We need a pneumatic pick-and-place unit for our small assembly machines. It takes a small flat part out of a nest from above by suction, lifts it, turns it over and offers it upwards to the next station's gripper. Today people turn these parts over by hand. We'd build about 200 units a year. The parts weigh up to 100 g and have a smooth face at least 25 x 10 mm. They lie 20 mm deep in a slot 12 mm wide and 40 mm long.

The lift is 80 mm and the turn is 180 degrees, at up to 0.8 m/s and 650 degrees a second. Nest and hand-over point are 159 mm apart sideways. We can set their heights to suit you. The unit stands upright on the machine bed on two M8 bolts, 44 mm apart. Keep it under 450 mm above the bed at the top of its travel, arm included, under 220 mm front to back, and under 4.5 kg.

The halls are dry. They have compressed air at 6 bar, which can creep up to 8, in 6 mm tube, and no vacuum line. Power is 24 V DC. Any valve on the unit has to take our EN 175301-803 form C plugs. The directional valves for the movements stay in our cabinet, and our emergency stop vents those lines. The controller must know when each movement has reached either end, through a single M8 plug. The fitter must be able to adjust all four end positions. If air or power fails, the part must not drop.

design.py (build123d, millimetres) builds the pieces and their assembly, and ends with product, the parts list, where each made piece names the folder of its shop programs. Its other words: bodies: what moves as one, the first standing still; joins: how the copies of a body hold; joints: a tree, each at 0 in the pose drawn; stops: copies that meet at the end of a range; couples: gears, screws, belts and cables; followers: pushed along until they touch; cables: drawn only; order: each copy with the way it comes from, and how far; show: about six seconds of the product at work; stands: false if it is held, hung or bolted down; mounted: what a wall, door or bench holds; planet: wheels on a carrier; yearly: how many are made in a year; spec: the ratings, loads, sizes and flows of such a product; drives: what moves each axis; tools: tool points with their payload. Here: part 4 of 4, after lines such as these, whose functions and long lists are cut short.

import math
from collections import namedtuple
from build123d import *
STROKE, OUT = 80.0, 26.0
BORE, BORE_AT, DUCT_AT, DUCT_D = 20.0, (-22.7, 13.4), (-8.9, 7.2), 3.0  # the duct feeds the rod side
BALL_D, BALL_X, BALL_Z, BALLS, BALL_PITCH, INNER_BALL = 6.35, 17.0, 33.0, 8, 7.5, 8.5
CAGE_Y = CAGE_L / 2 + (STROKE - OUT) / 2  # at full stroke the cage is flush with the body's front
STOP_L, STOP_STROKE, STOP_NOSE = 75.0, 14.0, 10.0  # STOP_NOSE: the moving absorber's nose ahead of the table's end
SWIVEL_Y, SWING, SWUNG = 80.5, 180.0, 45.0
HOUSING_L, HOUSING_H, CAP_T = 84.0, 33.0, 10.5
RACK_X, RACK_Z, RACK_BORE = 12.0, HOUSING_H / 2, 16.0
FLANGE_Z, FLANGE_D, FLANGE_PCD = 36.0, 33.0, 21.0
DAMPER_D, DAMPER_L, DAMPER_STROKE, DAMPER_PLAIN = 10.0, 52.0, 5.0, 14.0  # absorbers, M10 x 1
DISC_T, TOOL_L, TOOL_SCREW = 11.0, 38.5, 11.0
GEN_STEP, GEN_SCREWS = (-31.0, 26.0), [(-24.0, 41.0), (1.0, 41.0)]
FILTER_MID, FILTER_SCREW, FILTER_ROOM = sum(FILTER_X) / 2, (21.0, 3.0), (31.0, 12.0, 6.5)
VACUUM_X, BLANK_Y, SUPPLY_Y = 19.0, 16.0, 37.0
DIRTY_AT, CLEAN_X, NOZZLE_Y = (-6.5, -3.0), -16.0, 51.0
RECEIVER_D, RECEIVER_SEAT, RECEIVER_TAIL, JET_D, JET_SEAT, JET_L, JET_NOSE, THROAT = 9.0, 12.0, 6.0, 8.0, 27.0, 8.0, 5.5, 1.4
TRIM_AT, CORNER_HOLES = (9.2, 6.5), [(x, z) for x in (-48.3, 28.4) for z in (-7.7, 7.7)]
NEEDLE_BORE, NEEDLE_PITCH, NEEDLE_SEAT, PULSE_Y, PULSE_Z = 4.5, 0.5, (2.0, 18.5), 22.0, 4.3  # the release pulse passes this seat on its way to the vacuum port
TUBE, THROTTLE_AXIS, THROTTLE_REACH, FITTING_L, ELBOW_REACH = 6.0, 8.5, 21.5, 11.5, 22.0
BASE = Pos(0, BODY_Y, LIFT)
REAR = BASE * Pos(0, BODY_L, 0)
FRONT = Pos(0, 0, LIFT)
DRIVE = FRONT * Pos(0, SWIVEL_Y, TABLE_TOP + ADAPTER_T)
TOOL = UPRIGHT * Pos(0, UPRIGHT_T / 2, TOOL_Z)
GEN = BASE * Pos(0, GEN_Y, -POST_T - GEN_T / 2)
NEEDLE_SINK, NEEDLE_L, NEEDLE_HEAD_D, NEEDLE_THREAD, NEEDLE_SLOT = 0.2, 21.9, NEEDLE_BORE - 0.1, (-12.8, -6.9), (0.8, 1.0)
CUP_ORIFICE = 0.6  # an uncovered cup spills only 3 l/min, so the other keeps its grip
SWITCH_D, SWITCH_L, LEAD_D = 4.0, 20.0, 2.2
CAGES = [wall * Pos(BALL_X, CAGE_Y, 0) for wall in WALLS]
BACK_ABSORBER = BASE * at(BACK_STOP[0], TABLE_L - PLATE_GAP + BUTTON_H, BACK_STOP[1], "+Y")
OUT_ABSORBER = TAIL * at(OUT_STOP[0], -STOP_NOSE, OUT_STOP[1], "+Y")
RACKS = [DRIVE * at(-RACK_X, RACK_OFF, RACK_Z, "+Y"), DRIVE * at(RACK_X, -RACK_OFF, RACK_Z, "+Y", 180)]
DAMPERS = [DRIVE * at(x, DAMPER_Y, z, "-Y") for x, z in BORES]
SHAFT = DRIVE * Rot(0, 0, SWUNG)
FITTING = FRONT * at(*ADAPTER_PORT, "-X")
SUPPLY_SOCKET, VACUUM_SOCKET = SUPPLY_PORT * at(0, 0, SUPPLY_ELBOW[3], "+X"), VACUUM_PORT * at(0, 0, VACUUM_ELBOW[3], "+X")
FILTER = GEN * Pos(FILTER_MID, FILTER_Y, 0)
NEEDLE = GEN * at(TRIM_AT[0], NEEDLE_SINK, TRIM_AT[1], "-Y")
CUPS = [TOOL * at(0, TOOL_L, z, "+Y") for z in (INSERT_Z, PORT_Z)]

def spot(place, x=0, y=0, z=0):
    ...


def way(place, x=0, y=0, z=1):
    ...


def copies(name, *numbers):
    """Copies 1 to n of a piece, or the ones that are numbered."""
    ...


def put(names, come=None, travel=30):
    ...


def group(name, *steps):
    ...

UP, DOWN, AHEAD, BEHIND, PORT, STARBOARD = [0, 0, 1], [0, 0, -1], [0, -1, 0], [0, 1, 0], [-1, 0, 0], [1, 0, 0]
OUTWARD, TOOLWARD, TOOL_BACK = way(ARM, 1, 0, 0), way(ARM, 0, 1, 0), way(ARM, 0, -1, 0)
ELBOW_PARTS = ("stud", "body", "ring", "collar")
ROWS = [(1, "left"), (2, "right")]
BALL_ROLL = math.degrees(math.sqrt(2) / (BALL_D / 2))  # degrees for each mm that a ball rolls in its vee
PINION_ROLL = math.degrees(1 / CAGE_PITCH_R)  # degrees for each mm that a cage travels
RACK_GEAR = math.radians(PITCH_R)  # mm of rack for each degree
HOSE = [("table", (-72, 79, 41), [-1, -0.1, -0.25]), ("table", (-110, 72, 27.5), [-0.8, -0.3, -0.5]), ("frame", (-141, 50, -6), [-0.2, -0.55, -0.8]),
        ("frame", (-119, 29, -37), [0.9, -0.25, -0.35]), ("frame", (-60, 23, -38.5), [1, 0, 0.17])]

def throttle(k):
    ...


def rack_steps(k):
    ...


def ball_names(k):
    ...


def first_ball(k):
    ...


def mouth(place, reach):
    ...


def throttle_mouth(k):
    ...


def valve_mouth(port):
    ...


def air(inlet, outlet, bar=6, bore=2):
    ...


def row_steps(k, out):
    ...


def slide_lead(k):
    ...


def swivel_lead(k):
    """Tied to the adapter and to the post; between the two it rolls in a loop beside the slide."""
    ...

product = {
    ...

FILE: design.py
    "joints": [
        {"name": "slide", "type": "slide", "on": "frame", "moves": "table", "at": spot(BASE, 0, CAGE_Y, BALL_Z), "axis": AHEAD, "range": [-OUT, STROKE - OUT]},
        {"name": "swivel", "type": "hinge", "on": "table", "moves": "arm", "at": spot(DRIVE, z=FLANGE_Z), "axis": UP, "range": [-SWUNG, SWING - SWUNG]},
        {"name": "left rack", "type": "slide", "on": "table", "moves": "left rack", "at": spot(RACKS[0]), "axis": AHEAD, "range": [-SWUNG * RACK_GEAR, (SWING - SWUNG) * RACK_GEAR]},
        {"name": "right rack", "type": "slide", "on": "table", "moves": "right rack", "at": spot(RACKS[1]), "axis": BEHIND, "range": [-SWUNG * RACK_GEAR, (SWING - SWUNG) * RACK_GEAR]},
        *[{"name": f"{side} cage", "type": "slide", "on": "frame", "moves": f"{side} cage", "at": first_ball(k), "axis": AHEAD, "range": [-OUT / 2, (STROKE - OUT) / 2]} for k, side in ROWS],
        *[{"name": f"{side} ball", "type": "hinge", "on": f"{side} cage", "moves": f"{side} ball", "at": first_ball(k), "axis": axis} for (k, side), axis in zip(ROWS, (DOWN, UP))],
        *[{"name": f"{side} pinion", "type": "hinge", "on": f"{side} cage", "moves": f"{side} pinion", "at": spot(cage), "axis": way(cage)} for (_, side), cage in zip(ROWS, CAGES)],
        *[{"name": name, "type": "slide", "on": on, "moves": name, "at": spot(place), "axis": way(place), "range": [0, stroke]}
          for name, on, place, stroke in (("back plunger", "frame", BACK_ABSORBER, STOP_STROKE), ("out plunger", "table", OUT_ABSORBER, STOP_STROKE),
                                          ("left plunger", "table", DAMPERS[0], DAMPER_STROKE), ("right plunger", "table", DAMPERS[1], DAMPER_STROKE))],
    ],
    "stops": [
        {"joint": "slide", "at": -OUT, "between": ["Strike button-1", "Slide absorber-1"]},
        {"joint": "slide", "at": STROKE - OUT, "between": ["Slide absorber-2", "Counter-stop-1"]},
        {"joint": "swivel", "at": -SWUNG, "between": ["Buffer-2", "Swivel absorber-2"]},
        {"joint": "swivel", "at": SWING - SWUNG, "between": ["Buffer-1", "Swivel absorber-1"]},
    ],
    "couples": [
        {"follows": "left rack", "drive": "swivel", "ratio": RACK_GEAR, "between": ["Rack-1", "Pinion shaft-1"]},
        {"follows": "right rack", "drive": "swivel", "ratio": RACK_GEAR, "between": ["Rack-2", "Pinion shaft-1"]},
        *[{"follows": f"{side} ball", "drive": "slide", "ratio": BALL_ROLL / 2, "between": [ball_names(k)[0], "Table-1"], "friction": True, "planet": True} for k, side in ROWS],
        *[{"follows": f"{side} pinion", "drive": "slide", "ratio": PINION_ROLL / 2, "between": [f"Cage pinion-{k}", f"Cage rack-{k + 2}"], "planet": True} for k, side in ROWS],
        *[{"follows": f"{side} cage", "drive": f"{side} pinion", "ratio": 1 / PINION_ROLL, "between": [f"Cage rack-{k}", f"Cage pinion-{k}"], "planet": True} for k, side in ROWS],
    ],
    "followers": [
        {"joint": "back plunger", "between": ["Slide absorber plunger-1", "Strike button-1"], "toward": -1},
        {"joint": "out plunger", "between": ["Slide absorber plunger-2", "Counter-stop-1"], "toward": -1},
        {"joint": "left plunger", "between": ["Swivel absorber plunger-1", "Buffer-1"], "toward": -1},
        {"joint": "right plunger", "between": ["Swivel absorber plunger-2", "Buffer-2"], "toward": -1},
    ],
    "drives": [
        {"joint": "slide", "by": ["Slide body-1", "Slide piston-1"], "rated": 158, "peak": 188, "speed": 800},  # 6 bar on the rod side and on the full 20 mm piston
        {"joint": "swivel", "by": ["Rotary housing-1", "Rack piston-2"], "rated": 1.6, "peak": 1.6, "speed": 650},
    ],
    "tools": [{"on": "Holder-1", "at": spot(TOOL, 0, TOOL_L, 0), "payload_kg": 0.1}],
    # Air, 6 bar from the host: two 5/2 valves to the four throttles' 6 mm sockets, and a line of its own to the supply elbow.
    # The host's emergency stop vents both drives and leaves the ejector on; if air or power fails, the check valve keeps the vacuum.
    # Vacuum: cups, blade, upright, arm, hollow pinion, adapter, pink hose, filter, check valve, ejector. The trim screw meters the release pulse into it, ahead of the filter.
    # 24 V DC from the host, 0.2 A: two outputs to the form C plugs of the vacuum and pulse coils, 63 mA each;
    # four inputs from the M8 plug of the junction box, with one plugged three-core lead to each end switch, 10 mA each
    "cables": [
        {"d": TUBE, "finish": "#f0145e plastic", "through": [
            ["table", spot(FITTING, z=FITTING_L - 8), PORT], ["table", spot(FITTING, z=FITTING_L + 2), PORT],
            *[[body, spot(FRONT, *point), heading] for body, point, heading in HOSE],
            ["frame", spot(VACUUM_SOCKET, z=ELBOW_REACH + 2), way(VACUUM_SOCKET, z=-1)], ["frame", spot(VACUUM_SOCKET, z=ELBOW_REACH - 8), way(VACUUM_SOCKET, z=-1)]]},
        *[{"d": LEAD_D, "finish": "grey plastic", "through": lead(k)} for lead in (slide_lead, swivel_lead) for k in (0, 1)],
    ],
    "order": [
        put("Post-1"), put(copies("Foot dowel", 2), BEHIND), put("Foot-1", BEHIND), put(copies("Foot screw", 2), BEHIND, 40),
        put("Tie mount-1", PORT), put("Tie mount screw-1", PORT), put("Tie mount-2", STARBOARD), put("Tie mount screw-2", STARBOARD),
        put("Junction box-1", UP), put(copies("Junction box screw", 2), UP), put(copies("Body sleeve", 2), UP),
        *row_steps(1, PORT), *row_steps(2, STARBOARD),
        group("table", put("Table-1"), put("Cage rack-3", PORT, 10), put("Cage rack-4", STARBOARD, 10), put("Strike button-1", BEHIND), put("Absorber holder-1", DOWN), put(copies("Absorber holder screw", 2), DOWN),
              put(["Slide absorber-2", "Slide absorber plunger-2"], BEHIND, 60), put("Lock screw-1", BEHIND),
              put("@ball row 1", PORT, 15), put("@rail 1", PORT, 15), put("@ball row 2", STARBOARD, 15), put("@rail 2", STARBOARD, 15)),  # table, rows and rails go into the body as one pack
        group("front plate", put("Front plate-1"), put("Rod washer-1", BEHIND), put(copies("Front plate sleeve", 2), BEHIND)),
        group("piston", put("Piston rod-1"), put("Slide piston-1", BEHIND), put("Slide piston seal-1", AHEAD, 150), put("Guide ring-1", BEHIND), put("Slide magnet-1", BEHIND),
              put("Piston washer-1", BEHIND), put("Piston nut-1", BEHIND)),
        group("rod cover", put("Rod cover-1"), put("Cover O-ring-1", BEHIND), put("Rod seal-1", AHEAD)),
        group("slide", put("Slide body-1"), put("Counter-stop-1", UP, 40), put(copies("Counter-stop screw", 2), UP, 40), put("Duct plug-1", AHEAD),
              put("@rod cover", AHEAD), put("Rod bush-1", AHEAD), put("Bore circlip-1", AHEAD), put("@piston", BEHIND, 200),
              put("@table", BEHIND, 200), put(copies("Preload screw", 6), STARBOARD, 10), put(copies("Slide switch", 2), BEHIND, 110),
              put("Slide gasket-1", BEHIND), put("Rear plate-1", BEHIND, 60), put(copies("Rear plate screw", 3), BEHIND, 40), put(copies("Port plug", 2), BEHIND),
              put("Clamp piece-1", BEHIND), put(["Slide absorber-1", "Slide absorber plunger-1"], BEHIND, 60), put("Clamp screw-1", BEHIND),
              put("@front plate", AHEAD), put(copies("Front plate screw", 3), AHEAD),
              put(throttle(1), PORT), put(throttle(2), PORT)),
        put("@slide", UP, 50), put(copies("Body screw", 3), DOWN),
        group("silencer", put("Silencer frame-1"), {"put": ["Vent insert-1"], "path": [[0, 9, 0], [0, 0, 25]]}, put("Silencer element-1", STARBOARD, 40)),
        group("filter", put("Filter bowl-1"), put("Filter gasket-1", BEHIND)),
        group("trim screw", put("Trim screw-1"), put("Trim screw O-ring-1", AHEAD)),
        group("generator", put("Generator body-1"), put("Jet nozzle-1", PORT, 60), put("Receiver nozzle-1", PORT, 40), put("@silencer", PORT, 40), put(copies("Silencer screw", 2), PORT, 45),
              put(["Check valve sleeve-1", "Check valve ball-1", "Check valve spring-1"], AHEAD), put("Filter element-1", AHEAD),
              put("@filter", AHEAD), put(copies("Filter cap", 2), AHEAD), put(copies("Filter screw", 2), AHEAD), put("Side cover-1", PORT), put(copies("Side cover screw", 2), PORT),
              put("@trim screw", AHEAD), put("Vacuum plug-1", STARBOARD), put(copies("Valve O-ring", 3), BEHIND),
              put(["Solenoid valve-1", *copies("Valve pin", 6), "Valve override-1", "Valve rivet-1"], BEHIND), put(copies("Valve screw", 2), BEHIND, 60),
              put([f"Supply elbow {part}-1" for part in ELBOW_PARTS], STARBOARD), put([f"Vacuum elbow {part}-1" for part in ELBOW_PARTS], AHEAD)),
        put("@generator", DOWN), put(copies("Generator screw", 2), DOWN, 45),
        group("adapter", put("Adapter plate-1"), put("Shaft O-ring-1", UP), put(["Straight fitting-1", "Straight fitting collar-1"], PORT),
              put("Tie mount-3", STARBOARD), put("Tie mount screw-3", STARBOARD)),
        put(copies("Adapter sleeve", 2), UP), put("@adapter", UP), put(copies("Adapter screw", 3), UP), put(copies("Housing sleeve", 2), UP),
        *rack_steps(1), *rack_steps(2),
        group("keyed shaft", put("Pinion shaft-1"), put("Key-1", way(SHAFT, 1, 0, 0), 10)),
        group("pinion", put("Flange-1"), put(["Main bearing inner ring-1", "Main bearing outer ring-1"], DOWN), put("@keyed shaft", DOWN)),
        group("rotary drive", put("Rotary housing-1"), put("@rack 1", BEHIND, 90), put("@rack 2", BEHIND, 90), put("@pinion", UP, 50), put("Bearing ring-1", UP),
              put("@front piston 1", AHEAD, 45), put("@front piston 2", AHEAD, 45),
              put(["Tail bearing inner ring-1", "Tail bearing outer ring-1"], DOWN), put("Shaft circlip-1", DOWN),
              put("Cap gasket-2", AHEAD), put("Separator plate-1", AHEAD), put("Cap gasket-1", AHEAD), put("Absorber cap-1", AHEAD), put(copies("Cap screw", 4), AHEAD),
              put(copies("Port gasket", 2), BEHIND), put("Port cap-1", BEHIND), put(copies("Cap screw", 5, 6, 7, 8), BEHIND),
              *[put([f"Swivel absorber-{k}", f"Swivel absorber plunger-{k}"], AHEAD, 40) for k in (1, 2)],
              *[put([f"Sealing nut-{k}", f"Nut seal-{k}"], AHEAD, 50) for k in (1, 2)],
              put(throttle(3), BEHIND), put(throttle(4), BEHIND), put(copies("Swivel switch", 2), STARBOARD)),
        put("@rotary drive", UP), put(copies("Housing screw", 2), UP, 45), put(copies("Switch plug", 4), BEHIND, 10),
        group("arm", put("Arm-1"), put("Cover strip-1", DOWN, 10), put(copies("Arm plug", 1, 3), OUTWARD, 10), put("Arm plug-2", TOOLWARD, 10), put("Arm plug-4", DOWN, 10), put("Arm O-ring-1", DOWN), put("Arm O-ring-2", UP),
              put(copies("Upright dowel", 2), UP), put("Upright-1", UP), put(copies("Upright screw", 2), DOWN, 35), put("Upright plug-1", TOOL_BACK, 10), put("Crown washer-1", UP), put("Crown screw-1", UP),
              put(copies("Holder sleeve", 2), TOOLWARD), put("Arm O-ring-3", TOOLWARD), put("Holder-1", TOOLWARD), put(copies("Holder screw", 2), TOOLWARD, 50), put("Holder plug-1", UP, 10),
              put(["Suction stud-1", "Suction insert-1"], TOOLWARD, 10), put(["Suction stud-2", "Upper suction insert-1"], TOOLWARD, 10)),
        put(copies("Hub sleeve", 2), UP), put("@arm", UP), put(copies("Hub screw", 2), UP),
    ],
    "show": [
        {"move": {"slide": -OUT, "swivel": -SWUNG}, "seconds": 0.7}, {"move": {"slide": STROKE - OUT}, "seconds": 0.8}, {"move": {"slide": -OUT}, "seconds": 0.8},
        {"move": {"swivel": SWING - SWUNG}, "seconds": 1.2}, {"move": {"slide": STROKE - OUT}, "seconds": 0.8}, {"move": {"slide": 0}, "seconds": 0.7}, {"move": {"swivel": 0}, "seconds": 1},
    ],
    "stands": False,
    "mounted": ["Foot-1"],
    "spec": {
        "grams": 3500,
        "volts": 24,
        "mates": [["Generator body-1", "G1/8"], ["Generator body-1", "G1/4"], ["Rear plate-1", "M5"], ["Port cap-1", "M5"], ["Front plate-1", "M5"]],
        "loads": [{"in": "Slide body-1", "bar": 8}, {"in": "Rotary housing-1", "bar": 10}],
        "flows": [
            air(throttle_mouth(0), spot(REAR, BORE_AT[0], -8, BORE_AT[1] + 8)),  # slide out
            air(throttle_mouth(1), spot(BASE, BORE_AT[0], 50, BORE_AT[1] + 7)),  # slide back
            air(throttle_mouth(2), spot(DRIVE, RACK_X, -HOUSING_L / 2 + 2.5, RACK_Z + 6.5), bore=1.2),  # swivel, to the far end of the other bore
            air(throttle_mouth(3), spot(DRIVE, -RACK_X, -HOUSING_L / 2 + 2.5, RACK_Z + 6.5), bore=1.2),
            *[air(spot(cup, z=-2), mouth(FITTING, FITTING_L), bar=-0.8, bore=CUP_ORIFICE - 0.1) for cup in CUPS],  # cups to hose
            air(mouth(VACUUM_SOCKET, ELBOW_REACH), spot(FILTER, FILTER_ROOM[0] / 2 - 2.5, -3, 0), bar=-0.8),  # hose to filter
            air(mouth(SUPPLY_SOCKET, ELBOW_REACH), valve_mouth("supply")),
            air(valve_mouth("pulse"), spot(NEEDLE, z=-NEEDLE_L - 2)),  # release pulse, to the needle's seat
            air(spot(GEN, TRIM_AT[0] + 2, BLANK_Y, PULSE_Z), mouth(VACUUM_SOCKET, ELBOW_REACH), bar=0.5),  # and from there to the hose
            air(valve_mouth("jet"), spot(GEN, GEN_STEP[0] - RECEIVER_TAIL + 1, NOZZLE_Y, 0), bore=THROAT - 0.1),  # through the ejector
        ],
    },
}
